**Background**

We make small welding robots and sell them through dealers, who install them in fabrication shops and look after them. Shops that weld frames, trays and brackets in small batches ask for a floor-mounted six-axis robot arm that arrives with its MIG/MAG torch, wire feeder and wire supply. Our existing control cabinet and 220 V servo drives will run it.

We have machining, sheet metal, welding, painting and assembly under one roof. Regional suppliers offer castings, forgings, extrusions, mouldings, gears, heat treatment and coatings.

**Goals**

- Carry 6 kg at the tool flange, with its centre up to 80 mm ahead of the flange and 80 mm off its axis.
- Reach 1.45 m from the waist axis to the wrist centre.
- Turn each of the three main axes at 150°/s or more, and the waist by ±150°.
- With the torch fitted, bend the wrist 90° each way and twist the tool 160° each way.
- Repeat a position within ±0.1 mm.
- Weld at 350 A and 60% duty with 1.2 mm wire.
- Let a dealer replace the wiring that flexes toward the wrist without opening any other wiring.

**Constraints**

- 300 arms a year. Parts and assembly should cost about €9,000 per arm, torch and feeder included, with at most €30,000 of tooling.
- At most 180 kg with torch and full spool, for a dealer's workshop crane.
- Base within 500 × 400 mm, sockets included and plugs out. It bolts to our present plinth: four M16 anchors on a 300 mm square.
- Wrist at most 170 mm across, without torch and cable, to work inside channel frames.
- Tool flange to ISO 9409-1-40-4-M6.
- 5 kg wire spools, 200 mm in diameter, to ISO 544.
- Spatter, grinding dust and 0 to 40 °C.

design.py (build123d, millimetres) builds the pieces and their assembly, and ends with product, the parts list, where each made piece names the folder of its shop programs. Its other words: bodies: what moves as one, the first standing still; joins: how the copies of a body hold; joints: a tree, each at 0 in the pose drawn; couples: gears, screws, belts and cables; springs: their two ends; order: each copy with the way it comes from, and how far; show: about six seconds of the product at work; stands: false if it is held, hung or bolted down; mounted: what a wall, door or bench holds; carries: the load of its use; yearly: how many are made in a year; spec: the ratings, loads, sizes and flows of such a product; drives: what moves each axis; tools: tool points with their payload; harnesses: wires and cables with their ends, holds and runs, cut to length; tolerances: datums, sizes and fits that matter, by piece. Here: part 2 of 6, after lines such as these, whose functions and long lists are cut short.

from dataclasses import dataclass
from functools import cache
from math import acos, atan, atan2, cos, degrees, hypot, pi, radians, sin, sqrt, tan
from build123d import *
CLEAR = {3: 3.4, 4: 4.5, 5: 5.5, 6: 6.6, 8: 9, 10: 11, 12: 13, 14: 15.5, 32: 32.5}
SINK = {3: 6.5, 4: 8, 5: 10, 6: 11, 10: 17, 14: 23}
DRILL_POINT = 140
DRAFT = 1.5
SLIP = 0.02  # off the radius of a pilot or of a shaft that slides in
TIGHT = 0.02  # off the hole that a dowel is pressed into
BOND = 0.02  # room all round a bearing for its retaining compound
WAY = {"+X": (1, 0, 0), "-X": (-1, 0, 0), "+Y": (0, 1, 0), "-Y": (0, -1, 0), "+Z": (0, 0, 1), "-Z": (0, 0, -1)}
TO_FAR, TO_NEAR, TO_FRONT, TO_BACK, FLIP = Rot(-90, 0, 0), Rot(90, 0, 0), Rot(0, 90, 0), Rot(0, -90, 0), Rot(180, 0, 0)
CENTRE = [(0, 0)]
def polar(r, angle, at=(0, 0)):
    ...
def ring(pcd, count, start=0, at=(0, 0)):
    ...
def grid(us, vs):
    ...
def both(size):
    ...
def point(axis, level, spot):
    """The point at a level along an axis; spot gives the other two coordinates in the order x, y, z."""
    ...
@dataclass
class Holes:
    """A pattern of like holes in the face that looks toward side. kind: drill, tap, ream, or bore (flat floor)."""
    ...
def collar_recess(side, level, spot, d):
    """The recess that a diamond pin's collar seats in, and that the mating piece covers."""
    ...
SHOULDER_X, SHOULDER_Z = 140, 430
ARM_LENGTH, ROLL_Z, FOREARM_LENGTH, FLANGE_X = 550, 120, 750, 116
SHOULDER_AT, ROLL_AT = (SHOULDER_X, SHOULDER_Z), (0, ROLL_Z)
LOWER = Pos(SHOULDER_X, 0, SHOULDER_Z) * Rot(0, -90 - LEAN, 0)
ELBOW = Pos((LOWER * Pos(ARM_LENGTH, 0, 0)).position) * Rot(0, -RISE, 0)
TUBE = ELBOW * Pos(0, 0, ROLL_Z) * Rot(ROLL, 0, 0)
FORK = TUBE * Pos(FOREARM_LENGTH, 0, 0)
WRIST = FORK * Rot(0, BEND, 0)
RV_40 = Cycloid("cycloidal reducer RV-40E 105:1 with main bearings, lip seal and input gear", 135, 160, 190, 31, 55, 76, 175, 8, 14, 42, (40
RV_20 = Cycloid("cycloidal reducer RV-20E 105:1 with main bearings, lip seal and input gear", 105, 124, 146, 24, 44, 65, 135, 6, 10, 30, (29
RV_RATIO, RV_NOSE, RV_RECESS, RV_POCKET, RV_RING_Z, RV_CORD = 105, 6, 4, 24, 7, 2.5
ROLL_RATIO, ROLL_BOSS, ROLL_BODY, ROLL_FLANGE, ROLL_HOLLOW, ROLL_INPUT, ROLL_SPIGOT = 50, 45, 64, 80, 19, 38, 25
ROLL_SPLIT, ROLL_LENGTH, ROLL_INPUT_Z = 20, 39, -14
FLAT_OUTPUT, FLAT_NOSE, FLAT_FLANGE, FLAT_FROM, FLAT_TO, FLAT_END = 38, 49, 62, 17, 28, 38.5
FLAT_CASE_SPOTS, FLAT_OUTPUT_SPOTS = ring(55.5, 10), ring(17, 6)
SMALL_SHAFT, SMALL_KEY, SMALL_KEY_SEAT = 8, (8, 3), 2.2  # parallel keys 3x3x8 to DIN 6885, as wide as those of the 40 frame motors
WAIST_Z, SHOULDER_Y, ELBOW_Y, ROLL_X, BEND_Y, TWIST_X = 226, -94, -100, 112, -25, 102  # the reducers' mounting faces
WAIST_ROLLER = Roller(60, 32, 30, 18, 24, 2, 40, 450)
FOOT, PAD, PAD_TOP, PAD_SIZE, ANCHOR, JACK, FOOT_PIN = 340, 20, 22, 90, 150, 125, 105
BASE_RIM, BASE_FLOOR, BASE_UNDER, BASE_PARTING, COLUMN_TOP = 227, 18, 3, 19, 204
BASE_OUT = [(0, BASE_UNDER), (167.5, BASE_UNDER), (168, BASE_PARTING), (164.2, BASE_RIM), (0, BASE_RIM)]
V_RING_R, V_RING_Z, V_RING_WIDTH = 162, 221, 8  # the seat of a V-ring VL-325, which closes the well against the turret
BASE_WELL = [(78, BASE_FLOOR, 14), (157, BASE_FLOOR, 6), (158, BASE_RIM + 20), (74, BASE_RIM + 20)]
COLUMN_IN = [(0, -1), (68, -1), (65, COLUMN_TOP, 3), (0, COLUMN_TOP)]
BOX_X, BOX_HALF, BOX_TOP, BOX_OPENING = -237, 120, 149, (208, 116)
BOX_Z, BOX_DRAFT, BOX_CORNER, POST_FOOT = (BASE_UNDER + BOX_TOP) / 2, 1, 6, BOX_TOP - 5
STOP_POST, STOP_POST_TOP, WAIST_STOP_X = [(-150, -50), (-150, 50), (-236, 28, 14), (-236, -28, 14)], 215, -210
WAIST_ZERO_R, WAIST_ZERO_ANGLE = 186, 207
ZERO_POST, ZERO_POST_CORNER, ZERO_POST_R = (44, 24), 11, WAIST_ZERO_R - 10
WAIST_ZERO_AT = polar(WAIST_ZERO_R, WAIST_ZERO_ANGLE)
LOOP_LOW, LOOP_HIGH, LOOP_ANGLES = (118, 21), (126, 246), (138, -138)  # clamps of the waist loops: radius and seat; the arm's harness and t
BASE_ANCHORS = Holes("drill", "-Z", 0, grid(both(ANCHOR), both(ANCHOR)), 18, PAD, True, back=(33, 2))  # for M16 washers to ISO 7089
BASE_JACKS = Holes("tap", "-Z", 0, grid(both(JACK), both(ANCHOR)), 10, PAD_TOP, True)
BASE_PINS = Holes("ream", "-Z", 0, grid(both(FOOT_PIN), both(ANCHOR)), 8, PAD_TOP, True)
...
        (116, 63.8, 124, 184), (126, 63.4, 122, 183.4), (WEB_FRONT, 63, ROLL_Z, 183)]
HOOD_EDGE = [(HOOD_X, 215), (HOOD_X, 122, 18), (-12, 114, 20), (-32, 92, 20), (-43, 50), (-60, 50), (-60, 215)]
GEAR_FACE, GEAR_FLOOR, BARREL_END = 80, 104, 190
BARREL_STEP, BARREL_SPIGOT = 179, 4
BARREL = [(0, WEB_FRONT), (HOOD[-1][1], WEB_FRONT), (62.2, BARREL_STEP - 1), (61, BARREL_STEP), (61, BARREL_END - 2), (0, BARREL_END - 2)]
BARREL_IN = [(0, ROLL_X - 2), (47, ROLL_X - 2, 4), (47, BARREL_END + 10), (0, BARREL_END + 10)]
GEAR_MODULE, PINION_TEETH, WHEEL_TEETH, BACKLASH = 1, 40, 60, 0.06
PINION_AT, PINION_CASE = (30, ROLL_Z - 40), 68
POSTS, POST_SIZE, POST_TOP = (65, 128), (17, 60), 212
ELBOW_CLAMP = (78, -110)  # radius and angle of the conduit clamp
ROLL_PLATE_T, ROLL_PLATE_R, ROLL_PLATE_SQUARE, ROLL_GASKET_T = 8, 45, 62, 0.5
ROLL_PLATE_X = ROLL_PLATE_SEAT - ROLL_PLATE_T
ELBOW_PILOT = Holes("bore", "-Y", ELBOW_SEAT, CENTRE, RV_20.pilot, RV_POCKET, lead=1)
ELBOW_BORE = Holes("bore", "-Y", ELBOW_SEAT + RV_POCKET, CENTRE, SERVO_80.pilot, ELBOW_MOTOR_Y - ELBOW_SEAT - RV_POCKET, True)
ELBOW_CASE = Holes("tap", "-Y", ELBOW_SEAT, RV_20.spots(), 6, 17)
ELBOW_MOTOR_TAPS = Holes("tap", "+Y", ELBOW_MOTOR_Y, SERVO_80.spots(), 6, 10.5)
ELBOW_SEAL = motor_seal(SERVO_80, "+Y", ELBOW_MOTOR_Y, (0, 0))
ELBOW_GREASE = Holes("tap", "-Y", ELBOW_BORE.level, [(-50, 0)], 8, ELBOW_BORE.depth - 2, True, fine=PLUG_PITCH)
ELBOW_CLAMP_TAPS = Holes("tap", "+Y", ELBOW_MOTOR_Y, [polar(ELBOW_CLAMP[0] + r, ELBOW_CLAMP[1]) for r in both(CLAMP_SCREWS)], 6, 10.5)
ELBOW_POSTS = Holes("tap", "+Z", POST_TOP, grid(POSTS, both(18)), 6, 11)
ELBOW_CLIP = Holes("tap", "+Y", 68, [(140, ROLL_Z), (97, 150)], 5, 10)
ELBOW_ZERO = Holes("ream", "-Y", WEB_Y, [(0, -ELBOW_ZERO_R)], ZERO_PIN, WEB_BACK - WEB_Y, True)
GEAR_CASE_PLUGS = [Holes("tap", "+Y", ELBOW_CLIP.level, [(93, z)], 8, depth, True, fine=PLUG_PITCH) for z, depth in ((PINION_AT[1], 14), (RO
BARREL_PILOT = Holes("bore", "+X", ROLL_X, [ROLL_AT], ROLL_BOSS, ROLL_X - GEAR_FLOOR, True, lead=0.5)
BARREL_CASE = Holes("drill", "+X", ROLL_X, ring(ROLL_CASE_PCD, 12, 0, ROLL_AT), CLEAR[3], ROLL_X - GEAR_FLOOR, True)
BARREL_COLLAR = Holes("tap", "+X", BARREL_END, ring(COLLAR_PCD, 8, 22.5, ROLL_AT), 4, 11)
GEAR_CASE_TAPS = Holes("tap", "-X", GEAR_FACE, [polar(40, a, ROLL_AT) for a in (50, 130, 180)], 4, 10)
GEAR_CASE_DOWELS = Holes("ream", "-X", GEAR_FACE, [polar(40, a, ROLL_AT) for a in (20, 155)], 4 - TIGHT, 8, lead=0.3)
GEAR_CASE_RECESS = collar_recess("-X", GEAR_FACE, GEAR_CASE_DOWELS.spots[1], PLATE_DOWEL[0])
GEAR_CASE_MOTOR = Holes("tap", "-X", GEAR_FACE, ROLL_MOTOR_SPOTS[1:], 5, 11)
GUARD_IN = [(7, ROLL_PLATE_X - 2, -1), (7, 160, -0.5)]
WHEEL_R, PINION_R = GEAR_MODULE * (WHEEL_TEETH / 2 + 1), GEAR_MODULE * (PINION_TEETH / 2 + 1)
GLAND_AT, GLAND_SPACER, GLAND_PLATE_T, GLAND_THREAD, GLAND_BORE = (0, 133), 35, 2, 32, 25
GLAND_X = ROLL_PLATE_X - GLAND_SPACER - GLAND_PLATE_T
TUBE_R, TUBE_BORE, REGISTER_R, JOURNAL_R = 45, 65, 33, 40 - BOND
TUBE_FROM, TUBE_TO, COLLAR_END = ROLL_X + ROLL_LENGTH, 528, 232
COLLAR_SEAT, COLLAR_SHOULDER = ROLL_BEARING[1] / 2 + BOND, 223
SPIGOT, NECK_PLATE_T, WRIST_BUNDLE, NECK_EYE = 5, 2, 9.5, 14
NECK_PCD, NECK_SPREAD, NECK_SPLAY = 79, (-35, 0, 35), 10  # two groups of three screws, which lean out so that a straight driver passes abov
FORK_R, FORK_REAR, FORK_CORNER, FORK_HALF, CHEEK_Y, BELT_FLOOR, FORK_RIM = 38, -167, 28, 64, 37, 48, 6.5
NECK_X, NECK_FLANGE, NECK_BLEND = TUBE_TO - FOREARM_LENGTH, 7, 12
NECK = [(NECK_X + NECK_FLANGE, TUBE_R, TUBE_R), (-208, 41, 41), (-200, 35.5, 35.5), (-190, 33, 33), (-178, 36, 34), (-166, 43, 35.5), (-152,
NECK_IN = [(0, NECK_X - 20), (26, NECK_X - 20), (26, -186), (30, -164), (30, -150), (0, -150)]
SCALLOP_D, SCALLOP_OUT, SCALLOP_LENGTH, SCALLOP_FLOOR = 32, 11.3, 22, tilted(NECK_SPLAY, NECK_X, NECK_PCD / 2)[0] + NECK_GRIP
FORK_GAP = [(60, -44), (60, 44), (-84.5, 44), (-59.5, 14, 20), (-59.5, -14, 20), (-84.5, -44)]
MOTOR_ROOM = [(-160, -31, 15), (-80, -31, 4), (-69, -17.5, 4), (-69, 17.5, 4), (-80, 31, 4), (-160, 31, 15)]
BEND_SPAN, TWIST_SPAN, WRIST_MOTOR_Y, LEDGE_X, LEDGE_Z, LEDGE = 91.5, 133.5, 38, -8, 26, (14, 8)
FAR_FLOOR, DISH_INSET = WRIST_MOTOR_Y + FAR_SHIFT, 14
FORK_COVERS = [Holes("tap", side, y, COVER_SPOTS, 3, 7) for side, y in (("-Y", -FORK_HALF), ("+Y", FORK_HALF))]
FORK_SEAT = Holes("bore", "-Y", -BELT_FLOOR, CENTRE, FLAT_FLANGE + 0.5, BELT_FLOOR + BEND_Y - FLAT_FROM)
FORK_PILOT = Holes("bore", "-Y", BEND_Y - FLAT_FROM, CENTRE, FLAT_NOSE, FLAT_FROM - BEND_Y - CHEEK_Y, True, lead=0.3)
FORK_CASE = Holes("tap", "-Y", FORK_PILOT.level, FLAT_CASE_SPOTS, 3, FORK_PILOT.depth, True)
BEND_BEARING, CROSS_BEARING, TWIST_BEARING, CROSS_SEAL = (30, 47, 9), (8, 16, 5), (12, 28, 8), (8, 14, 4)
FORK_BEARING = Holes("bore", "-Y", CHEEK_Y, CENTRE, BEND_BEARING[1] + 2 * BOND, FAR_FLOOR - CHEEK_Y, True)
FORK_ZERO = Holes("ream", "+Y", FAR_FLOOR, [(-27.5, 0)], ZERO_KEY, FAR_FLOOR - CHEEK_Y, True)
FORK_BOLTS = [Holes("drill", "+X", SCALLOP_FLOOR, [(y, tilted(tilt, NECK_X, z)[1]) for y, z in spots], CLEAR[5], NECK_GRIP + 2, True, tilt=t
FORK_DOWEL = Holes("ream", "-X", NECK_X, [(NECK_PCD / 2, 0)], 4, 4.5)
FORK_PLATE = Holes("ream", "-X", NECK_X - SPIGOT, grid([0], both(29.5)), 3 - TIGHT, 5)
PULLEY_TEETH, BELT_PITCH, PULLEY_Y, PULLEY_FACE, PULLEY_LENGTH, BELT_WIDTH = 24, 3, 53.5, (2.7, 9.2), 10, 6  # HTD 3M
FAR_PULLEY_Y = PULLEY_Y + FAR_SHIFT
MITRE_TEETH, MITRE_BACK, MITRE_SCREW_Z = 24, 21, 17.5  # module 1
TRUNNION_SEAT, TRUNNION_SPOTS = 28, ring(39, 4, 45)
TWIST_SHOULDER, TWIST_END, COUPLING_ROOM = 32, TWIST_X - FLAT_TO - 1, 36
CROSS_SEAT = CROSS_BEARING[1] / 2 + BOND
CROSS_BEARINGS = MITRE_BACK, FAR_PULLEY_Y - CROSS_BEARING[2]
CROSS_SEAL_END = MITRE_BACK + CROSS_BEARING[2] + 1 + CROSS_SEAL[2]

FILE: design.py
TRUNNION_IN = [(CROSS_SEAT, MITRE_BACK, -0.3), (CROSS_SEAT, MITRE_BACK + CROSS_BEARING[2]), (CROSS_SEAL[1] / 2, MITRE_BACK + CROSS_BEARING[2]), (CROSS_SEAL[1] / 2, CROSS_SEAL_END), (6.5, CROSS_SEAL_END),
               (6.5, CROSS_BEARINGS[1]), (CROSS_SEAT, CROSS_BEARINGS[1]), (CROSS_SEAT, FAR_PULLEY_Y, -0.3)]
TRUNNION_HOLES = Holes("drill", "+Z", TRUNNION_SEAT + 4, TRUNNION_SPOTS, CLEAR[3], 4, True)
SHAFT_R, SHAFT_TIP = SMALL_SHAFT / 2 - 0.005, 9
CROSS_OUT = [(SHAFT_R, SHAFT_TIP, -0.5), (SHAFT_R, FAR_PULLEY_Y + PULLEY_LENGTH, -0.5)]
MITRE_KEY_Z, PULLEY_KEY_Z = MITRE_BACK - 5, FAR_PULLEY_Y + 4.5
TWIST_OUT = [(SHAFT_R, SHAFT_TIP, -0.5), (SHAFT_R, MITRE_BACK), (6 - BOND, MITRE_BACK, -0.5), (6 - BOND, TWIST_SHOULDER), (8, TWIST_SHOULDER, -0.5), (8, TWIST_END, -0.5)]
TWIST_SOCKET = Holes("ream", "+Z", TWIST_END, CENTRE, SMALL_SHAFT, 11, lead=0.5)
TWIST_SLOT = TWIST_END - TWIST_SOCKET.depth  # the reducer's key slides in a slot that ends here

# Tool flange to ISO 9409-1-40-4-M6: z along the twist axis
ISO_SPIGOT, ISO_RECESS, ISO_PCD, ISO_DOWEL = 50, 25, 40, [polar(20, -45)]
FLANGE_SPIGOT, FLANGE_SPIGOT_BAND = ISO_SPIGOT - 0.02, both(0.019)  # the middle of h8
FLANGE_DOWEL, FLANGE_DOWEL_SEAT = (6, 12), 6
FLANGE_OUT = [(31, TWIST_X - 1.5, -0.5), (31, FLANGE_X - 6, -0.5), (FLANGE_SPIGOT / 2, FLANGE_X - 6), (FLANGE_SPIGOT / 2, FLANGE_X, -0.5)]
FLANGE_IN = [(FLAT_OUTPUT / 2, TWIST_X - 1.5, -0.3), (FLAT_OUTPUT / 2, TWIST_X), (4.5, TWIST_X), (4.5, TWIST_X + 5), (ISO_RECESS / 2, TWIST_X + 5), (ISO_RECESS / 2, FLANGE_X, -0.5)]
FLANGE_HOLES = [Holes("drill", "+Z", TWIST_X + 5, FLAT_OUTPUT_SPOTS, CLEAR[4], 5, True), Holes("tap", "+Z", FLANGE_X, ring(ISO_PCD, 4), 6, 8.5), Holes("ream", "+Z", FLANGE_X, ISO_DOWEL, 6, 7, lead=0.3)]

# Torch mount and torch
SENSOR_FROM, SENSOR_TO, SENSOR_R, SENSOR_FOOT, SENSOR_SPOTS = 129, 180, 29, 8, ring(49, 4, 30)
SENSOR_BOLTS = Holes("drill", "+Z", 170, SENSOR_SPOTS, CLEAR[4], 170 - SENSOR_FROM, True, (SINK[4], 170 - SENSOR_FROM - SENSOR_FOOT))
SENSOR_TAPS = Holes("tap", "+Z", SENSOR_TO, grid([0], both(6)), 5, 11)
SENSOR_SOCKET = (0, 33, 135)
SENSOR_PINS = Holes("ream", "+Z", SENSOR_TO, grid(both(7), [0]), 3, 4)
SENSOR_PORT = Holes("bore", "-Y", -SENSOR_R, [(-8, 147)], 5, 6)
ADAPTER_OUT = [(30, FLANGE_X - 5, -0.5), (30, SENSOR_FROM, -0.8)]
ADAPTER_IN = [(ISO_SPIGOT / 2, FLANGE_X - 5, -0.5), (ISO_SPIGOT / 2, FLANGE_X), (10, FLANGE_X), (10, SENSOR_FROM, -0.5)]
ADAPTER_HOLES = [Holes("drill", "+Z", SENSOR_FROM, ring(ISO_PCD, 4), CLEAR[6], 13, True, (SINK[6], 7.5)), Holes("ream", "+Z", SENSOR_FROM, ISO_DOWEL, 6 - TIGHT, 13, True), Holes("tap", "+Z", SENSOR_FROM, SENSOR_SPOTS, 4, 9.5)]
ADAPTER_RECESS = collar_recess("-Z", FLANGE_X, ISO_DOWEL[0], FLANGE_DOWEL[0])
BRACKET_HALF, BRACKET_T, CLAMP_X, CLAMP_T, CLAMP_Z, TORCH_Z, TORCH_D = 16, 16, 218, 17, 56, 100, 25
TORCH_BRACKET = [(SENSOR_TO, -11, 1), (SENSOR_TO + BRACKET_T, -11, 1), (SENSOR_TO + BRACKET_T, CLAMP_Z - 8, 5.5), (CLAMP_X, CLAMP_Z - 8, 0.5), (CLAMP_X, CLAMP_Z + 8, 0.5), (SENSOR_TO, CLAMP_Z + 8, 8)]
BRACKET_HOLES = [Holes("drill", "+X", SENSOR_TO + BRACKET_T, grid(both(6), [0]), CLEAR[5], BRACKET_T, True, (SINK[5], 6)), Holes("tap", "+X", CLAMP_X, grid(both(6), [CLAMP_Z]), 5, 11)]
SMALL_DOWEL, SMALL_DOWEL_SEAT = (3, 8), 5
BRACKET_PINS = [Holes("ream", side, x, spots, 3 - TIGHT, SMALL_DOWEL_SEAT) for side, x, spots in (("-X", SENSOR_TO, [s[::-1] for s in SENSOR_PINS.spots]), ("+X", CLAMP_X, grid(both(12), [CLAMP_Z])))]
BRACKET_RECESSES = [collar_recess(pins.side, pins.level, pins.spots[1], SMALL_DOWEL[0]) for pins in BRACKET_PINS]
BRACKET_SIDE_HOLE = Holes("drill", "-Y", -BRACKET_HALF, [(SENSOR_TO + BRACKET_T / 2, 0)], 2.5, 3)
TORCH_SEAT, TORCH_KEY, TORCH_KEY_LENGTH = 23, 4, 5  # the torch stops on a shoulder, and a key clocks it
CLAMP_PINS = Holes("ream", "-X", CLAMP_X, BRACKET_PINS[1].spots, 3, 4)
CLAMP_R, SLIT, SIDE_SLIT, SLIT_END, PINCH_Z = 19, 2.5, 3, 68, 79  # the slit turns out to the far side and frees one jaw
CLAMP_HOLES = [Holes("bore", "+X", CLAMP_X + CLAMP_T, [(0, TORCH_Z)], TORCH_SEAT, CLAMP_T, True, lead=0.3), Holes("drill", "+X", CLAMP_X + CLAMP_T, BRACKET_HOLES[1].spots, CLEAR[5], CLAMP_T, True, (SINK[5], 6))]
PINCH_HOLES = [Holes("drill", "-Y", -BRACKET_HALF, [(CLAMP_X + CLAMP_T / 2, PINCH_Z)], CLEAR[5], BRACKET_HALF - 0.5, False, (SINK[5], 5)),
               Holes("tap", "-Y", 0, [(CLAMP_X + CLAMP_T / 2, PINCH_Z)], 5, BRACKET_HALF, True)]
TORCH_FROM, TORCH_TO, SWAN_X, SWAN_R, SWAN_ANGLE, SWAN_D, NOZZLE_D = 130, 237, 258, 50, 49, 13, 19
BOOT_END = TORCH_FROM - 12  # the bend guard without its spring
NOZZLE_AT = polar(SWAN_R, 90 - SWAN_ANGLE, (SWAN_X, TORCH_Z - SWAN_R))
NOZZLE_LENGTH = NOZZLE_AT[1] / sin(radians(SWAN_ANGLE)) - 3

# Wire feeder, in the elbow's frame
SHELF_T, SHELF = 10, [(44, -32, 4), (168, -32, 4), (168, 14, 4), (140, 42, 4), (44, 42, 4)]
FEEDER_Z, FEEDER_FROM, FEEDER_TO, FEEDER_TOP, WIRE_AT = POST_TOP + SHELF_T, 34, 168, 314, (-22, 277)
FEED_MID, FEED_R, PRESS_R, FEED_MOTOR_AT, VALVE_AT = 90.5, 15, 11, (98, 274), (60, 31)
FEED_ROLLS, KNOBS, PIVOTS = ([FEED_MID + x for x in both(half)] for half in (24, 50.5, 6))
PIVOT_Z, TONGUE, KNOB_SEAT, ARM_LIFT = 305, (297, 301), 316, 3  # each pressure arm ends in a tongue, under the spring of its knob
SPRING_WIRE, SPRING_D, SPRING_FREE, SPRING_TURNS = 1.6, 11, 18, 5
FEED_PINION_AT, FEED_PINION_TEETH, FEED_ROLL_TEETH, FEED_PILOT = (FEED_MID, WIRE_AT[1] - FEED_R - 7), 20, 30, 23  # module 1
SHELF_HOLES = [Holes("drill", "+Z", FEEDER_Z, ELBOW_POSTS.spots, CLEAR[6], SHELF_T, True, (SINK[6], 7)), Holes("tap", "+Z", FEEDER_Z, [VALVE_AT, (134, VALVE_AT[1])], 6, SHELF_T, True)]
FEEDER_BOLTS = Holes("drill", "+Z", FEEDER_Z + 6, SHELF_HOLES[1].spots, CLEAR[6], 6, True)
SLEEVE_END, INLET_END, OUTLET_END = 268, -135, 50
TERMINAL_AT, TERMINAL, TERMINAL_END = (153, 246), (14, 26), 45  # the drive plate's arm for the welding cable, boxed in by the frame's plastic
LUG_PALM, LUG_T, LUG_BARREL, LUG_NECK, LUG_LENGTH = 28, 5, 18.5, 30, 65  # cable lug DIN 46235 for 95 mm2 and M10
TERMINAL_TAP = Holes("tap", "+X", TERMINAL_AT[0] + TERMINAL[0] / 2, [(32, TERMINAL_AT[1])], 10, TERMINAL[0], True)
TERMINAL_WASHER, SHROUD_X, SHROUD_WALL, LUG_ANGLE = (10.5, 23, 2.5), (155, 184), 2.5, -50
SHROUD_TAP = Holes("tap", "+X", SHROUD_X[1], [(12, 233)], 4, 10)
VALVE_PORTS, GAS_NIPPLE, SLEEVE_SOCKET = [(28, y, 7) for y in both(-7)], (0, 18, 175), (0, 15, 187)
VALVE_SEAT, VALVE_FOOT, VALVE_EARS, VALVE_TURN = FEEDER_TOP + 2, 3, 60, 140  # the valve is set down on a pilot, and screwed on by two ears
VALVE_PILOT = Holes("bore", "+Z", VALVE_SEAT, [VALVE_AT], 12, 12, True, lead=0.5)  # also lets the driver down to the feeder's rear screw
VALVE_TAPS = Holes("tap", "+Z", VALVE_SEAT, ring(VALVE_EARS, 2, VALVE_TURN, VALVE_AT), 4, 12, True)
INLET_TAP = Holes("tap", "-X", FEEDER_FROM, [WIRE_AT], 12, 11, True)
# The torch cable's 5/8 inch power pin, of the Tweco No. 4 kind, is pinched in a slit jaw; the screw lies in a notch of the pin, and keys it
GUN_SEAT, GUN_NOSE = Holes("bore", "+X", 162, [WIRE_AT], 15.9, 15.5, lead=0.5), Holes("bore", "+X", 162, [WIRE_AT], 8, 26)
GUN_JAW, GUN_JAW_Y, GUN_SLIT, GUN_HINGE = (14, 32), -39, 2, 5
GUN_SCREW_AT = GUN_SEAT.level - GUN_JAW[0] / 2, WIRE_AT[0] - 10
GUN_BOLT = Holes("drill", "+Z", WIRE_AT[1] + GUN_JAW[1] / 2, [GUN_SCREW_AT], CLEAR[6], GUN_JAW[1] / 2, True, (SINK[6], 6))
GUN_TAP = Holes("tap", "+Z", WIRE_AT[1], [GUN_SCREW_AT], 6, GUN_JAW[1] / 2, True)
KNOB_TAPS = Holes("tap", "+Z", WIRE_AT[1] + 18, grid(KNOBS, [WIRE_AT[0]]), 6, 10, True)
LID_TAPS = Holes("tap", "-Y", -40, grid(FEED_ROLLS, [WIRE_AT[1] - FEED_R]), 4, 8)
FEED_MOTOR_TAPS = Holes("tap", "-Y", 12, [(80, 278), (101, 278)], 5, 12)
FEED_MOTOR_BOLTS = Holes("drill", "-Y", -13, FEED_MOTOR_TAPS.spots, CLEAR[5], 25, True, (SINK[5], 5))

# Spool holder: z along the spool's axis, away from its plate; D200 spool to EN ISO 544
SPOOL_D, SPOOL_WIDTH, SPOOL_BORE, HUB_D = 200, 55, 52, 50  # the standard's least bore is 50.5
DRUM_D, DRUM_DEPTH, DRUM_WALL, DRUM_PAD, DRUM_RIBS = 216, 72, 2.5, 4, (60, 75, 90, 105)
HUB_PCD, HUB_START = 44, 10
HUB_SPOTS = ring(HUB_PCD, 3, HUB_START)
HOLDER_T, HOLDER_PLATE, HUB_PLATE_T, HUB_PLATE_LIP, HUB_PLATE_EYE = 8, 75, 2, 22, 5
HUB_PLATE_TURN = HUB_START + 45
HOLDER_LEG = [(32, 23, 6), (67, 98, 20), (67, 145, 10), (19, 145, 10), (19, 113, 20)]
OUTLET_T, OUTLET_WIDTH, OUTLET_LENGTH, OUTLET_TAB, OUTLET_EYE, OUTLET_TURN = 5, 60, 150, 68, 48, 192
OUTLET_TAPS, OUTLET_FLANGE = Holes("tap", "+X", OUTLET_LENGTH, grid(both(21), [OUTLET_EYE]), 4, OUTLET_T, True), 3
GUIDE_HEAD, GUIDE_STEM, GUIDE_THROAT, GUIDE_BELL, GUIDE_FLARE = (22, 8), (14, 13), 3, 25, 46  # a ceramic trumpet takes the wire, which comes 22 to 41 degrees off its axis
OUTLET_HOLE = GUIDE_HEAD[0] + 1
HUB_FLANGE, SPINDLE_FLANGE, HUB_SHOULDER, DRIVE_PIN, COIL = 12, 8, SPOOL_WIDTH - 1, (44.5, 0), (105, 183, 45)
SPINDLE = [(10, SPINDLE_FLANGE - HUB_FLANGE), (10, 44), (16, 44), (16, 48)]
HUB_TAPS = Holes("tap", "-Z", -HUB_FLANGE, HUB_SPOTS, 6, SPINDLE_FLANGE, True)

WAIST_GEAR = Pos(0, 0, WAIST_Z)
SHOULDER_GEAR = Pos(SHOULDER_X, SHOULDER_Y, SHOULDER_Z) * TO_FAR
ELBOW_GEAR = ELBOW * Pos(0, ELBOW_Y, 0) * TO_FAR
BARREL_AXIS, TUBE_AXIS, TOOL_AXIS, CROSS_AXIS = ELBOW * Pos(0, 0, ROLL_Z) * TO_FRONT, TUBE * TO_FRONT, WRIST * TO_FRONT, WRIST * TO_FAR
ROLL_GEAR, GUARD_MOUTH = BARREL_AXIS * Pos(0, 0, ROLL_X), BARREL_AXIS * Pos(0, 0, GUARD_IN[0][1])
NECK_PLATE = TUBE_AXIS * Pos(0, 0, TUBE_TO - SPIGOT - NECK_PLATE_T)
BEND_GEAR, TWIST_GEAR = FORK * Pos(0, BEND_Y, 0) * TO_NEAR, WRIST * Pos(TWIST_X, 0, 0) * TO_BACK
TWIST_AXIS = TOOL_AXIS * Rot(0, 0, 180)
WAIST_MOTOR = WAIST_GEAR * Pos(0, 0, RV_40.motor_at) * Rot(0, 0, 180)
SHOULDER_MOTOR = SHOULDER_GEAR * Pos(0, 0, RV_40.motor_at) * Rot(0, 0, 90)
ELBOW_MOTOR = ELBOW_GEAR * Pos(0, 0, RV_20.motor_at)
ROLL_MOTOR = ELBOW * Pos(ROLL_PLATE_X, *PINION_AT) * TO_BACK * Rot(0, 0, 90)
WRIST_MOTORS = [FORK * Pos(-BEND_SPAN, -WRIST_MOTOR_Y, 0) * TO_FAR, FORK * Pos(-TWIST_SPAN, FAR_FLOOR, 0) * TO_NEAR]
MESH_ANGLE = -degrees(atan2(PINION_AT[0], ROLL_Z - PINION_AT[1]))  # from the pinion toward the wheel
ROLL_ROTOR = ROLL_MOTOR * Rot(0, 0, MESH_ANGLE - 90)
PINION = ROLL_ROTOR * Pos(0, 0, ROLL_PLATE_X - ROLL_X - ROLL_INPUT_Z - 1)
WHEEL = ELBOW * Pos(ROLL_X + ROLL_INPUT_Z, *ROLL_AT) * TO_BACK * Rot(0, 0, MESH_ANGLE + 180 / WHEEL_TEETH)
PULLEYS = [*(m * Pos(0, 0, WRIST_MOTOR_Y - PULLEY_Y) * FLIP for m in WRIST_MOTORS), BEND_GEAR * Pos(0, 0, PULLEY_Y + BEND_Y)]
CROSS_SHAFT = CROSS_AXIS * Rot(0, 0, 180 / MITRE_TEETH)
PULLEYS.append(CROSS_SHAFT * Pos(0, 0, FAR_PULLEY_Y))
KEYS = [CROSS_SHAFT * Pos(0, 0, MITRE_KEY_Z), TWIST_AXIS * Pos(0, 0, MITRE_KEY_Z), CROSS_SHAFT * Pos(0, 0, PULLEY_KEY_Z)]
PANEL = Plane((BOX_X - PANEL_GASKET_T, 0, BOX_Z), (0, -1, 0), (-1, 0, 0)).location
BOARD = PANEL * Pos(*BOARD_AT, -BOARD_LIFT) * Rot(0, 180, 0)
GLAND = ELBOW * Plane((GLAND_X, *GLAND_AT), (0, 1, 0), (1, 0, 0)).location
HATCH_PLACES = [LOWER * Pos(x, HATCH_Y, 0) * TO_FAR for x in HATCHES]
LOOP_CLAMPS = [[Rot(0, 0, angle) * seat for seat in (Pos(LOOP_LOW[0], 0, LOOP_LOW[1]), Pos(LOOP_HIGH[0], 0, LOOP_HIGH[1]) * FLIP)] for angle in LOOP_ANGLES]
CLAMPS = [*LOOP_CLAMPS[0], ELBOW * Rot(0, -ELBOW_CLAMP[1], 0) * Pos(ELBOW_CLAMP[0], ELBOW_MOTOR_Y, 0) * TO_FAR, *LOOP_CLAMPS[1]]
TWIN = Pos(*TWIN_AT, TWIN_SEAT)
SADDLES = [h * FLIP * Rot(0, 0, 90) for h in HATCH_PLACES]
SUPPLY = Pos(point("Y", SUPPLY_Y, SUPPLY_AT)) * TO_NEAR
WAIST_STOP = BASE_STOP.places(WAIST_ROLLER.shank)[0]
BUFFERS = [LOWER * tap.places()[0] for tap in BUFFER_TAPS]
CLIPS = [Pos(point("Y", TURRET_CLIP.level, TURRET_CLIP.spots[0])) * TO_FAR * Rot(0, 0, -90), *(ELBOW * Pos(point("Y", ELBOW_CLIP.level, boss)) * TO_FAR * Rot(0, 0, 180 * k) for k, boss in enumerate(ELBOW_CLIP.spots))]
HOLDER = Pos(point("Y", SPOOL_FOOT_Y, SPOOL_AT)) * TO_FAR
DRUM = HOLDER * Pos(0, 0, HOLDER_T + OUTLET_T)
SPOOL = DRUM * Pos(0, 0, DRUM_PAD + HUB_FLANGE)
OUTLET = HOLDER * Pos(0, 0, HOLDER_T) * Rot(0, 0, OUTLET_TURN)
LINER_START = OUTLET * Pos(OUTLET_LENGTH, 0, OUTLET_EYE) * TO_FRONT
WIRE_AXIS = ELBOW * Pos(0, *WIRE_AT) * TO_FRONT
VALVE = ELBOW * Pos(*VALVE_AT, VALVE_SEAT)
CABLE_LUG = ELBOW * Plane(point("X", TERMINAL_TAP.level, TERMINAL_TAP.spots[0]), (0, *polar(1, LUG_ANGLE)), WAY["+X"]).location
FEED_SHAFT = ELBOW * Pos(point("Y", WIRE_AT[0], FEED_PINION_AT)) * TO_NEAR
FEED_MESH = [degrees(atan2(WIRE_AT[1] - FEED_R - FEED_PINION_AT[1], x - FEED_PINION_AT[0])) for x in FEED_ROLLS]
FEED_WHEELS = [ELBOW * Pos(x, WIRE_AT[0], WIRE_AT[1] - FEED_R) * TO_NEAR * Rot(0, 0, 180 + mesh + (180 + mesh * FEED_PINION_TEETH) / FEED_ROLL_TEETH) for x, mesh in zip(FEED_ROLLS, FEED_MESH)]
PRESSURE_ROLLS = [ELBOW * Pos(x, WIRE_AT[0], WIRE_AT[1] + PRESS_R) * TO_NEAR for x in FEED_ROLLS]
PRESSURE_PIVOTS = [ELBOW * Pos(x, WIRE_AT[0], PIVOT_Z) * lifts for x, lifts in zip(PIVOTS, (TO_FAR, TO_NEAR))]
PRESSURE_SPRINGS = [ELBOW * Pos(x, WIRE_AT[0], TONGUE[1]) for x in KNOBS]
TORCH_AXIS = WRIST * Pos(0, 0, TORCH_Z) * TO_FRONT
NOZZLE = WRIST * Pos(NOZZLE_AT[0], 0, NOZZLE_AT[1]) * Rot(0, 90 + SWAN_ANGLE, 0)


# ---------------------------------------------------------------- features


def across(axis, level):
    """A sketch plane square to an axis, whose coordinates are the other two. The one across Y looks toward -y."""
    return {"X": Plane.YZ.offset(level), "Y": Plane.XZ.offset(-level), "Z": Plane.XY.offset(level)}[axis]


def figure(corners):
    """A polygon. A third number rounds that corner, or chamfers it if negative."""
    with BuildSketch() as sketch:
        Polygon(*[c[:2] for c in corners], align=None)
        for u, v, size in (c for c in corners if len(c) == 3):
            corner = sketch.vertices().sort_by_distance((u, v, 0))[0]
            if size > 0:
                fillet(corner, size)
            else:
                chamfer(corner, -size)
    return sketch.sketch


def disc(r, at=(0, 0)):
    with BuildSketch() as sketch:
        with Locations(at):
            Circle(r)
    return sketch.sketch


def oblong(size, r, at=(0, 0), angle=0):
    with BuildSketch() as sketch:
        with Locations(at):
            RectangleRounded(*size, r, rotation=angle)
    return sketch.sketch


def prism(sketch, axis, start, end, draft=0, mode=Mode.ADD):
    """Extrudes a sketch along an axis from one level to another; draft narrows it on the way."""
    for face in (across(axis, start) * sketch).faces():
        way = Vector(WAY["+" + axis]) * (1 if end > start else -1)
        extrude(face if face.normal_at().dot(way) > 0 else -face, abs(end - start), taper=draft, mode=mode)


def turned(corners, on=Plane.XY, mode=Mode.ADD):
    """Revolves a half section of (radius, height) about a plane's normal."""
    revolve(Plane(on.origin, on.x_dir, -on.y_dir) * figure(corners), Axis(on.origin, on.z_dir), mode=mode)


def along_x(at=(0, 0)):
    return Plane((0, *at), (0, 0, 1), (1, 0, 0))


def cut(*patterns):
    """Cuts patterns of holes, each with its lead-in, counterbore, drill point and spot face."""
    tools = []
    for holes in patterns:
        r, (core, deep) = holes.d / 2, holes.drilled()
        mouth = holes.mouth / 2
        wall = [(mouth + holes.lead, 0), (mouth, -holes.lead)] if holes.lead else [(mouth, 0)]
        if holes.sunk:
            wall += [(mouth, -holes.sunk[1]), (r, -holes.sunk[1])]
        wall.append((r, -holes.depth))
        if holes.back:
            wall += [(holes.back[0] / 2, -deep), (holes.back[0] / 2, -deep - holes.back[1])]
        elif core < holes.d and not holes.through:
            wall += [(core / 2, -holes.depth), (core / 2, -deep)]
        tip = 0 if holes.through or holes.kind == "bore" else core / 2 / tan(radians(DRILL_POINT / 2))
        with BuildPart(mode=Mode.PRIVATE) as tool:
            turned([(0, 0), *wall, (0, wall[-1][1] - tip)])
        tools += [place * tool.part for place in holes.places(holes.sunk[1] if holes.sunk else 0)]
    add(tools, mode=Mode.SUBTRACT)


def cored(stock, *bores):
    """Bores as they are cast, with stock on wall and floor."""
    for bore in bores:
        out = sum(WAY[bore.side])
        floor = bore.depth + (stock if bore.through else -stock)
        prism(disc(bore.d / 2 - stock, bore.spots[0]), bore.side[1], bore.level + out * stock, bore.level - out * floor, mode=Mode.SUBTRACT)


def involute(teeth, module, backlash):
    """One flank of a 20 degree tooth, as (radius, angle from the tooth's middle), from root to tip."""
    pitch_r = module * teeth / 2
    base_r, root_r = pitch_r * cos(radians(20)), pitch_r - 1.25 * module
    unwound = lambda r: tan(a := acos(min(base_r / r, 1))) - a
    half = (pi * module / 2 - backlash) / (2 * pitch_r) + unwound(pitch_r)
    return [(r, degrees(half - unwound(r))) for r in (root_r + 2.35 * module * k / 4 for k in range(5))]


def toothed(teeth, flank):
    """The outline of a gear, with a tooth on +x."""
    up, down = ([polar(r, side * a) for r, a in flank] for side in both(1))
    with BuildLine(mode=Mode.PRIVATE) as tooth:
        Spline(up)
        Line(up[-1], down[-1])
        Spline(down[::-1])
        Line(down[0], polar(flank[0][0], 360 / teeth - flank[0][1]))
    with BuildSketch() as sketch:
        make_face([edge.rotate(Axis.Z, 360 * k / teeth) for k in range(teeth) for edge in tooth.edges()])
    return sketch.sketch


# ---------------------------------------------------------------- castings; stock is what the foundry leaves to machine


def foot_pads():
    with BuildSketch() as sketch:
        with Locations(grid(both((FOOT - PAD_SIZE) / 2), both((FOOT - PAD_SIZE) / 2))):
            RectangleRounded(PAD_SIZE, PAD_SIZE, 12)
    return sketch.sketch


def base_casting(stock):
    rear, slope = BOX_X - stock, tan(radians(BOX_DRAFT))
    box = [(BOX_HALF - slope * (BASE_PARTING - BASE_UNDER), BASE_UNDER), (BOX_HALF, BASE_PARTING), (BOX_HALF - slope * (BOX_TOP - BASE_PARTING), BOX_TOP, BOX_CORNER)]
    with BuildPart() as base:
        turned(BASE_OUT)
        prism(figure(box + [(-y, *rest) for y, *rest in box[::-1]]), "X", rear, -60)
        fillet(base.edges(Select.NEW).filter_by_position(Axis.Z, BASE_UNDER + 1, BOX_TOP + 1), 8)
        prism(figure(STOP_POST), "Z", POST_FOOT, STOP_POST_TOP + stock, DRAFT)
        prism(oblong(ZERO_POST, ZERO_POST_CORNER, polar(ZERO_POST_R, WAIST_ZERO_ANGLE), WAIST_ZERO_ANGLE), "Z", POST_FOOT, STOP_POST_TOP + stock, DRAFT)
        prism(disc(BASE_OUT[-2][0]), "Z", BASE_RIM - 1, BASE_RIM + stock)
        for z in (-stock, PAD_TOP):
            prism(foot_pads(), "Z", BASE_PARTING, z, DRAFT)
        prism(disc(80), "Z", COLUMN_TOP, BASE_PILOT.level + stock)
        turned(BASE_WELL, mode=Mode.SUBTRACT)
        turned(COLUMN_IN, mode=Mode.SUBTRACT)
        prism(oblong(BOX_OPENING, 8, (0, BOX_Z)), "X", BOX_X - stock, -100, mode=Mode.SUBTRACT)
        for angle in LOOP_ANGLES:
            prism(oblong((62, 34), 5, polar(LOOP_LOW[0], angle), angle), "Z", BASE_FLOOR, LOOP_LOW[1], DRAFT)
        prism(disc(EARTH_FACE / 2, BASE_EARTH.spots[0]), "Z", BASE_FLOOR, EARTH_Z + stock, DRAFT)
    return base.part


def make_base():
    with BuildPart() as base:
        add(base_casting(0))
        cut(BASE_ANCHORS, BASE_JACKS, BASE_PINS, BASE_CLAMP, BASE_CLAMP_OUTER, BASE_PILOT, BASE_BOLTS, BASE_DRAIN, BASE_STOP, BASE_PANEL)
        cut(BASE_SEAL, BASE_HOSE, BASE_GREASE, BASE_EARTH, BASE_WEEPS, BASE_ZERO, *BASE_SUPPLY)
        with BuildSketch(Plane.XY.offset(SUPPLY_AT[1])):
            SlotCenterPoint((BOX_X, SUPPLY_Y - SUPPLY_RUN_OUT), (SUPPLY_AT[0] + SUPPLY_SIZE[0] / 2, SUPPLY_Y - SUPPLY_RUN_OUT), 2 * SUPPLY_RUN_OUT)
        extrude(amount=SUPPLY_SIZE[1] / 2 + 1, both=True, mode=Mode.SUBTRACT)
        turned([(V_RING_R, V_RING_Z), (170, V_RING_Z), (170, BASE_RIM), (V_RING_R - 0.5, BASE_RIM), (V_RING_R, BASE_RIM - 0.5)], mode=Mode.SUBTRACT)
    return base.part


def spool_boss():
    return oblong(SPOOL_PAD, 10, SPOOL_FOOT)


def grease_boss():
    return oblong((24, CLIP_RISE + 24), 11, (GREASE_AT[0], GREASE_AT[1] + CLIP_RISE / 2))


def shoulder_motor_seat():
    return oblong((112, 112), 10, SHOULDER_AT)


def loop_seats():
    return [oblong((56, 32), 5, polar(LOOP_HIGH[0], angle), angle) for angle in LOOP_ANGLES]

@cache
def upright():
    """The plate that carries the shoulder, with its buttress."""
    with BuildSketch() as side:
        add(disc(UPRIGHT_R, SHOULDER_AT))
        add(figure(UPRIGHT_FOOT))
    with BuildPart() as buttress:
        prism(figure(BUTTRESS), "X", *BUTTRESS_X)
        prism(figure([(BUTTRESS_X[0], 0), (BUTTRESS_X[1], 0), (BUTTRESS_X[1] - 2.5, 90), (BUTTRESS_X[0] + 2.5, 90)]), "Z", SKIRT_Z, SHOULDER_Z, mode=Mode.INTERSECT)
        fillet(buttress.edges().sort_by(SortBy.LENGTH)[-2:], 8)
    with BuildPart() as plate:
        prism(side.sketch, "Y", 0, SHOULDER_SEAT + 2, DRAFT)
        prism(side.sketch, "Y", 0, SHOULDER_MOTOR_Y - 2, DRAFT)
        fillet(plate.edges().group_by(Axis.Y)[-1], 6)
        add(buttress.part)
    return plate.part


def turret_casting(stock):
    with BuildPart() as turret:
        turned(TURRET_OUT)
        prism(figure(CUP_RIM), "Y", -80, 80, mode=Mode.SUBTRACT)
        for y in both(WAIST_LUG_HALF):
            prism(figure(WAIST_LUG), "Y", 0, y, DRAFT)
        for y in (TWIN_RIB_END, 4):
            prism(oblong(TWIN_RIB, 5, (TWIN_AT[0], TWIN_RIB_Z)), "Y", 0, y, DRAFT)
        for y in (WAIST_ZERO_AT[1] - 11, 4):
            prism(figure(WAIST_EAR), "Y", 0, y, EAR_DRAFT)
        for y in (ANVIL_Y, 4):
            prism(figure(ANVIL), "Y", 0, y, DRAFT)
        prism(grease_boss(), "Y", GREASE_BOSS_ROOT, GREASE_BOSS_Y + stock, DRAFT)
        fillet(turret.edges(Select.NEW), 3)
        for y in (SPOOL_FOOT_Y - 3, -6):
            prism(oblong((SPOOL_PAD[0] + 6, SPOOL_PAD[1] + 24), 12, (SPOOL_FOOT[0], SPOOL_FOOT[1] - 9)), "Y", 0, y, DRAFT)
        prism(spool_boss(), "Y", SPOOL_FOOT_Y - 3, SPOOL_FOOT_Y + stock, DRAFT)
        turned(CUP, mode=Mode.SUBTRACT)
        prism(figure(CORBEL), "X", *CORBEL_X)
        prism(disc(RV_40.flange / 2 + 2, SHOULDER_AT), "Y", SHOULDER_SEAT + 2, -100, mode=Mode.SUBTRACT)
        add(upright())
        for y in (UPRIGHT_ZERO.level, 3):
            prism(disc(11, SHOULDER_ZERO_AT), "Y", 0, y, DRAFT)
        turned(TURRET_UNDER, mode=Mode.SUBTRACT)
        prism(disc(SKIRT_IN), "Z", SKIRT_Z, SEAL_TRACK - stock, mode=Mode.SUBTRACT)
        # Raised seats of the shoulder reducer, the two motors and the loops' clamps
        prism(disc(RV_40.flange / 2, SHOULDER_AT), "Y", SHOULDER_SEAT + 2, SHOULDER_SEAT - stock, DRAFT)
        prism(shoulder_motor_seat(), "Y", SHOULDER_MOTOR_Y - 2, SHOULDER_MOTOR_Y + stock, DRAFT)
        prism(disc(54), "Z", WAIST_MOTOR_Z - 2, WAIST_MOTOR_Z + stock)
        for seat in loop_seats():
            prism(seat, "Z", DECK_UNDER, LOOP_HIGH[1] - stock)
        if stock:
            cored(stock, TURRET_ROOM, TURRET_PILOT, TURRET_MOTOR_BORE, UPRIGHT_PILOT, UPRIGHT_BORE)
    return turret.part


def make_turret():
    with BuildPart() as turret:
        add(turret_casting(0))
        prism(oblong((TWIN_RIB[0], TWIN_SEAT_WIDTH), 0.5, TWIN_AT), "Z", TWIN_SEAT, TWIN_SEAT + 8, mode=Mode.SUBTRACT)
        cut(TURRET_ROOM, TURRET_PILOT, TURRET_CASE, TURRET_MOTOR_BORE, TURRET_MOTOR, TURRET_CABLE, TURRET_CLAMP)
        cut(UPRIGHT_PILOT, UPRIGHT_BORE, UPRIGHT_CASE, UPRIGHT_ZERO, TURRET_ZERO, TURRET_TWIN, TURRET_SPOOL)
        cut(UPRIGHT_MOTOR, UPRIGHT_GREASE, TURRET_GREASE, TURRET_GREASE_WAY, TURRET_CLIP, TURRET_SEAL, UPRIGHT_SEAL)
    return turret.part


def arm_outline():
    """Two round ends, joined by flanks that run in on a long arc and then straight."""
    sweep_r = (ARM_WAIST_X**2 + ARM_HEAD_R**2 - ARM_FOOT_R**2) / (2 * (ARM_FOOT_R - ARM_HEAD_R))
    touch = Vector(ARM_WAIST_X, ARM_HEAD_R + sweep_r).normalized() * ARM_FOOT_R
    with BuildSketch() as sketch:
        with BuildLine():
            ThreePointArc(touch, (-ARM_FOOT_R, 0), (touch.X, -touch.Y))
            ThreePointArc((ARM_LENGTH, ARM_HEAD_R), (ARM_LENGTH + ARM_HEAD_R, 0), (ARM_LENGTH, -ARM_HEAD_R))
            for side in both(1):
                TangentArc((ARM_WAIST_X, side * ARM_HEAD_R), (touch.X, side * touch.Y), tangent=(-1, 0))
                Line((ARM_WAIST_X, side * ARM_HEAD_R), (ARM_LENGTH, side * ARM_HEAD_R))
        make_face()
    return sketch.sketch


@cache
def arm_tunnel():
    """The dishes at both ends and the tunnel between them."""
    with BuildSketch() as plan:
        add(figure([(x, -z, *blend) for x, z, *blend in TUNNEL_HALF] + TUNNEL_HALF[::-1]))
        add(disc(FOOT_DISH_R))
        add(disc(HEAD_DISH_R, (ARM_LENGTH, 0)))
    with BuildPart() as tunnel:
        prism(plan.sketch, "Y", -180, -60)
        prism(figure(TUNNEL_SIDE), "Z", -80, 80, mode=Mode.INTERSECT)
        on_wall = [e for e in tunnel.edges() if e.center().Y > ARM_FACE - 10 and plan.sketch.wire().distance_to(((e @ 0.5).X, (e @ 0.5).Z)) < 0.01]
        fillet([e for e in on_wall if abs((e % 0.5).Y) < 0.99 or round(e.center().X) in (TUNNEL_FROM, TUNNEL_TO)], ARM_EDGE)
    return tunnel.part


def lower_arm_casting(stock):
    with BuildSketch() as lug:
        with Locations(Rot(0, 0, ARM_LUG[1])):
            add(figure([(72, -20), (ARM_LUG[0] + ARM_LUG_R, -9, 8), (ARM_LUG[0] + ARM_LUG_R, 9, 8), (72, 20)]))
    with BuildPart() as arm:
        prism(arm_outline(), "Y", ARM_PARTING, ARM_FACE - 5, DRAFT)
        prism(arm_outline(), "Y", ARM_PARTING, ARM_BACK + 5, DRAFT)
        prism(figure(ARM_SIDE), "Z", -100, 100, mode=Mode.INTERSECT)
        flanks = [e for f in arm.faces() if abs(f.normal_at().Y) < 0.1 for e in f.edges()]
        fillet([e for f in arm.faces() if abs(f.normal_at().Y) > 0.1 for e in f.edges() if e in flanks], ARM_EDGE)
        for x in ARM_PADS:
            prism(oblong(ARM_PAD, 6, (x, 0)), "Y", ARM_FACE, ARM_FACE - ARM_PAD_RISE, 15)
        for pad, y in grid(FLANK_PADS, FLANK_PAD_Y):
            prism(oblong(FLANK_PAD, 2, pad), "Y", ARM_PARTING, y, DRAFT)
        with BuildPart() as ear:
            for y in ARM_LUG_Y:
                prism(lug.sketch, "Y", ARM_PARTING, y, DRAFT)
            fillet(ear.faces().filter_by(Axis.Y).edges(), ARM_LUG_EDGE)
        prism(oblong((SHOULDER_LUG_LENGTH, SHOULDER_LUG[1] + 8), 2, (SHOULDER_STOP_R, 0)), "Y", SHOULDER_LUG_ROOT, SHOULDER_LUG_Y + stock, DRAFT)
        prism(oblong((HEAD_LUG_LENGTH, HEAD_LUG_FOOT), 4, HEAD_LUG_AT, ELBOW_STOP_ANGLE), "Y", ARM_PARTING, HEAD_SEAT_Y + stock, DRAFT)
        prism(oblong((HEAD_LUG_LENGTH, HEAD_LUG[1] + 9), 4, HEAD_LUG_AT, ELBOW_STOP_ANGLE), "Y", ARM_PARTING, HEAD_LUG_Y + stock, DRAFT)
        add(arm_tunnel(), mode=Mode.SUBTRACT)
        cut(HEAD_RECESS)
        for pilot in ARM_PILOTS:  # a grease pocket round each drain
            prism(disc(14, pilot.spots[0]), "Y", pilot.level, pilot.level - RV_RECESS - 6, 10, Mode.SUBTRACT)
        for x in HATCHES:
            prism(oblong(HATCH, 8, (x, 0)), "Y", ARM_BACK, HATCH_Y + stock, DRAFT)
            prism(oblong(HATCH_WINDOW, 5, (x, 0)), "Y", ARM_PARTING, HATCH_Y + stock, mode=Mode.SUBTRACT)
    return arm.part


def make_lower_arm():
    with BuildPart() as arm:
        add(lower_arm_casting(0))
        cut(*ARM_PILOTS, *ARM_SEALS, ARM_FOOT_BOLTS, ARM_HEAD_BOLTS, *ARM_DRAINS, ARM_ZERO_HOLE, ARM_HATCH)
        for tap in BUFFER_TAPS:
            prism(oblong((SHOULDER_LUG[0] + 8, 10), 1, (SHOULDER_STOP_R, tap.level + 5 * sum(WAY[tap.side]))), "Y", BUFFER_SEAT_Y, SHOULDER_LUG_Y, mode=Mode.SUBTRACT)
        with BuildSketch(across("Y", HEAD_LUG_Y)), Locations(HEAD_SEATS):
            SlotCenterToCenter(HEAD_LUG[0], HEAD_SEAT, ELBOW_STOP_ANGLE)
        extrude(amount=HEAD_LUG_Y - HEAD_SEAT_Y, mode=Mode.SUBTRACT)
        cut(*BUFFER_TAPS, ARM_STOP, ARM_HEAD_ZERO)
    return arm.part


def roll_plate_outline():
    with BuildSketch() as sketch:
        add(disc(ROLL_PLATE_R, ROLL_AT))
        add(oblong((ROLL_PLATE_SQUARE, ROLL_PLATE_SQUARE), 6, PINION_AT))
        fillet([v for v in sketch.vertices() if abs(hypot(v.X, v.Y - ROLL_Z) - ROLL_PLATE_R) < 0.01 and v.Y < ROLL_Z - 1], 6)
    return sketch.sketch


def gear_room():
    with BuildSketch() as sketch:
        add(disc(WHEEL_R + 3.5, ROLL_AT))
        add(disc(PINION_R + 4, PINION_AT))
    return sketch.sketch


def hood_section(x, r, widest, top):
    """The round of the hood, blended into the web below it."""
    with BuildSketch() as sketch:
        with BuildLine():
            EllipticalCenterArc((0, widest), r, top - widest, start_angle=0, arc_size=180)
            CenterArc((0, widest), r, 180, 180)
        make_face()
        add(figure([(WEB_Y, -60), (WEB_BACK, -60), (WEB_BACK, widest), (WEB_Y, widest)]))
        for y, blend in zip((WEB_Y, WEB_BACK), WEB_BLENDS):
            fillet([v for v in sketch.vertices() if abs(v.X - y) < 0.01 and v.Y > 0], blend)
    return across("X", x) * sketch.sketch


def stop_figure(corners, angle, side):
    return figure([(*polar(side * v, angle + 90, polar(u, angle)), *blend) for u, v, *blend in corners[::side]])


def elbow_housing_casting(stock):
    back, sections = GEAR_FACE + 2, [hood_section(*row) for row in HOOD]
    with BuildPart() as housing:
        loft(sections[:3], ruled=True)
        loft(sections[2:])
        prism(figure(WEB_EDGE), "Y", -80, 80, mode=Mode.SUBTRACT)
        turned(BARREL, along_x(ROLL_AT))
        prism(figure(HOOD_EDGE), "Y", -80, 80, mode=Mode.SUBTRACT)
        # The hood is open at the back, and on the far side below, where the roll motor lies
        prism(figure([(-60, 30), (back, 30), (back, 142, 6), (-60, 142)]), "Y", WEB_BACK, 80, mode=Mode.SUBTRACT)
        prism(figure([(-60, 100), (HOOD_X, 100), (HOOD_X, 215), (-60, 215)]), "Y", 0, 80, mode=Mode.SUBTRACT)
        prism(oblong((PINION_CASE, PINION_CASE), 9, PINION_AT), "X", back, ROLL_X + 2)
        prism(disc(ELBOW_BOSS_R), "Y", WEB_BACK, ELBOW_SEAT - stock, DRAFT)
        prism(oblong((26, 10), 4, polar(ELBOW_BOSS_R + 4, WEB_RIB), WEB_RIB), "Y", WEB_Y + 4, WEB_Y - 7, 5)
        prism(stop_figure(LUG_GUSSET, *ELBOW_STOPS[0]), "Y", WEB_BACK, GUSSET_Y, DRAFT)
        fillet(housing.edges(Select.NEW).sort_by_distance(point("Y", WEB_Y, polar(ELBOW_BOSS_R, ELBOW_STOPS[0][0])))[0], 6)
        for stop in ELBOW_STOPS:
            prism(stop_figure(ELBOW_LUG, *stop), "Y", WEB_BACK, ELBOW_LUG_Y, DRAFT)
        prism(oblong((24, 54), 11, (0, 15 - ELBOW_ZERO_R)), "Y", WEB_BACK, WEB_Y, DRAFT)
        prism(oblong((46, 34), 8, polar(ELBOW_CLAMP[0] + 9, ELBOW_CLAMP[1]), ELBOW_CLAMP[1]), "Y", WEB_BACK, WEB_BACK - 18, DRAFT)
        for boss in ELBOW_CLIP.spots + [plug.spots[0] for plug in GEAR_CASE_PLUGS]:
            prism(disc(9, boss), "Y", 52, ELBOW_CLIP.level, 5)
        for x, y in grid(POSTS, both(POST_SIZE[1] / 2)):
            prism(oblong((POST_SIZE[0], 48), 1, (x, POST_TOP - 21)), "Y", 0, y, DRAFT)
        prism(disc(HOOD_R - HOOD_WALL, HOOD_AT), "X", -60, back, mode=Mode.SUBTRACT)
        prism(disc(ROLL_PLATE_R + 2, ROLL_AT), "X", -60, back, mode=Mode.SUBTRACT)
        turned(BARREL_IN, along_x(ROLL_AT), Mode.SUBTRACT)
        # Raised seats of the elbow motor, the clamp, the motor plate, the collar and the roll reducer
        prism(oblong((82, 82), 8), "Y", WEB_BACK, ELBOW_MOTOR_Y + stock)
        prism(oblong((58, 30), 6, polar(*ELBOW_CLAMP), ELBOW_CLAMP[1]), "Y", WEB_BACK, ELBOW_MOTOR_Y)
        prism(roll_plate_outline(), "X", back, GEAR_FACE - stock)
        spigot, tip = COLLAR_SEAT - SLIP + stock, BARREL_END + BARREL_SPIGOT + stock
        turned([(47, BARREL_END - 2), (61, BARREL_END - 2), (61, BARREL_END + stock), (spigot, BARREL_END + stock), (spigot, tip, -0.5), (47, tip)], along_x(ROLL_AT))
        prism(gear_room(), "X", GEAR_FACE - stock, GEAR_FLOOR + 1, mode=Mode.SUBTRACT)
        prism(disc(ROLL_BODY / 2, ROLL_AT), "X", GEAR_FLOOR - stock, ROLL_X + stock)
        if stock:
            cored(stock, ELBOW_PILOT, ELBOW_BORE, BARREL_PILOT)
    return housing.part


def make_elbow_housing():
    with BuildPart() as housing:
        add(elbow_housing_casting(0))
        split(bisect_by=across("Z", POST_TOP), keep=Keep.BOTTOM)
        cut(ELBOW_PILOT, ELBOW_BORE, ELBOW_CASE, ELBOW_MOTOR_TAPS, ELBOW_SEAL, ELBOW_GREASE, ELBOW_CLAMP_TAPS, ELBOW_POSTS, ELBOW_CLIP)
        cut(BARREL_PILOT, BARREL_CASE, BARREL_COLLAR, GEAR_CASE_TAPS, GEAR_CASE_DOWELS, GEAR_CASE_RECESS, GEAR_CASE_MOTOR, *GEAR_CASE_PLUGS, ELBOW_ZERO)
    return housing.part


def fork_outline(inset=0):
    """The side of the fork and its covers: round at the bend axis, fuller at the rear."""
    r, rear = FORK_R - inset, FORK_REAR + inset
    with BuildSketch() as sketch:
        add(figure([(0, -r), (0, r), (rear, r, FORK_CORNER - inset), (rear, -r, FORK_CORNER - inset)]))
        Circle(r)
    return sketch.sketch


def ledges():
    """Where each wrist motor's plate is screwed on: side, x, its level, and the level of the belt room's floor."""
    return (-1, LEDGE_X - BEND_SPAN, WRIST_MOTOR_Y, BELT_FLOOR), (1, LEDGE_X - TWIST_SPAN, FAR_FLOOR, FAR_FLOOR)


def ledge_taps():
    return [Holes("tap", "+Y" if side > 0 else "-Y", side * y, grid([x], both(LEDGE_Z)), 4, 10, True) for side, x, y, _ in ledges()]


def scallop_spots(bolts, out=SCALLOP_OUT):
    """The middles of the hollows round a group of neck screws, each so far outside its screw."""
    return [polar(out, 90 * bolts.tilt / NECK_SPLAY + angle, spot) for spot, angle in zip(bolts.spots, NECK_SPREAD)]


def wrist_fork_casting(stock):
    with BuildPart() as fork:
        for side in both(1):
            prism(fork_outline(-FORK_HALF * tan(radians(1))), "Y", 0, side * (FORK_HALF + stock), 1)
        for x, half_width, half_height in NECK:
            with BuildSketch(across("X", x)):
                Ellipse(half_width, half_height)
        loft()
        fillet(fork.edges(Select.NEW), NECK_BLEND)
        prism(disc(TUBE_R), "X", NECK_X + NECK_FLANGE, NECK_X - stock)
        turned([(0, NECK_X), (REGISTER_R + 1 - SLIP + stock, NECK_X), (REGISTER_R + 1 - SLIP + stock, NECK_X - SPIGOT - stock, -0.5), (0, NECK_X - SPIGOT - stock)], along_x())
        prism(figure(FORK_GAP), "Y", -CHEEK_Y, CHEEK_Y, mode=Mode.SUBTRACT)
        prism(figure(MOTOR_ROOM), "Y", -BELT_FLOOR, FAR_FLOOR, mode=Mode.SUBTRACT)
        prism(figure(MOTOR_ROOM) & fork_outline(FORK_RIM + 3), "Y", *both(FORK_HALF), mode=Mode.SUBTRACT)
        turned(NECK_IN, along_x(), Mode.SUBTRACT)
        for side, x, y, floor in ledges():
            prism(fork_outline(FORK_RIM + stock), "Y", side * (floor + stock), side * 80, mode=Mode.SUBTRACT)
            for up in both(1):
                prism(oblong((LEDGE[0], LEDGE[1] + 4), 3, (x, up * (LEDGE_Z + 2))), "Y", side * (y - 10), side * (y - 1))
                prism(oblong(LEDGE, 3, (x, up * LEDGE_Z)), "Y", side * (y - 1), side * (y + stock))
        if stock:
            cored(2 * stock, FORK_SEAT, FORK_PILOT, FORK_BEARING)
    return fork.part


def make_wrist_fork():
    with BuildPart() as fork:
        add(wrist_fork_casting(0))
        with BuildPart(mode=Mode.SUBTRACT):
            with BuildSketch(Rot(0, -NECK_SPLAY, 0) * across("X", SCALLOP_FLOOR).location), Locations(scallop_spots(FORK_BOLTS[1])):
                Circle(SCALLOP_D / 2)
            extrude(amount=SCALLOP_LENGTH)
            mirror(about=Plane.XY)
        cut(*FORK_COVERS, FORK_SEAT, FORK_PILOT, FORK_CASE, FORK_BEARING, *FORK_BOLTS, FORK_DOWEL, FORK_PLATE, FORK_ZERO, *ledge_taps())
    return fork.part
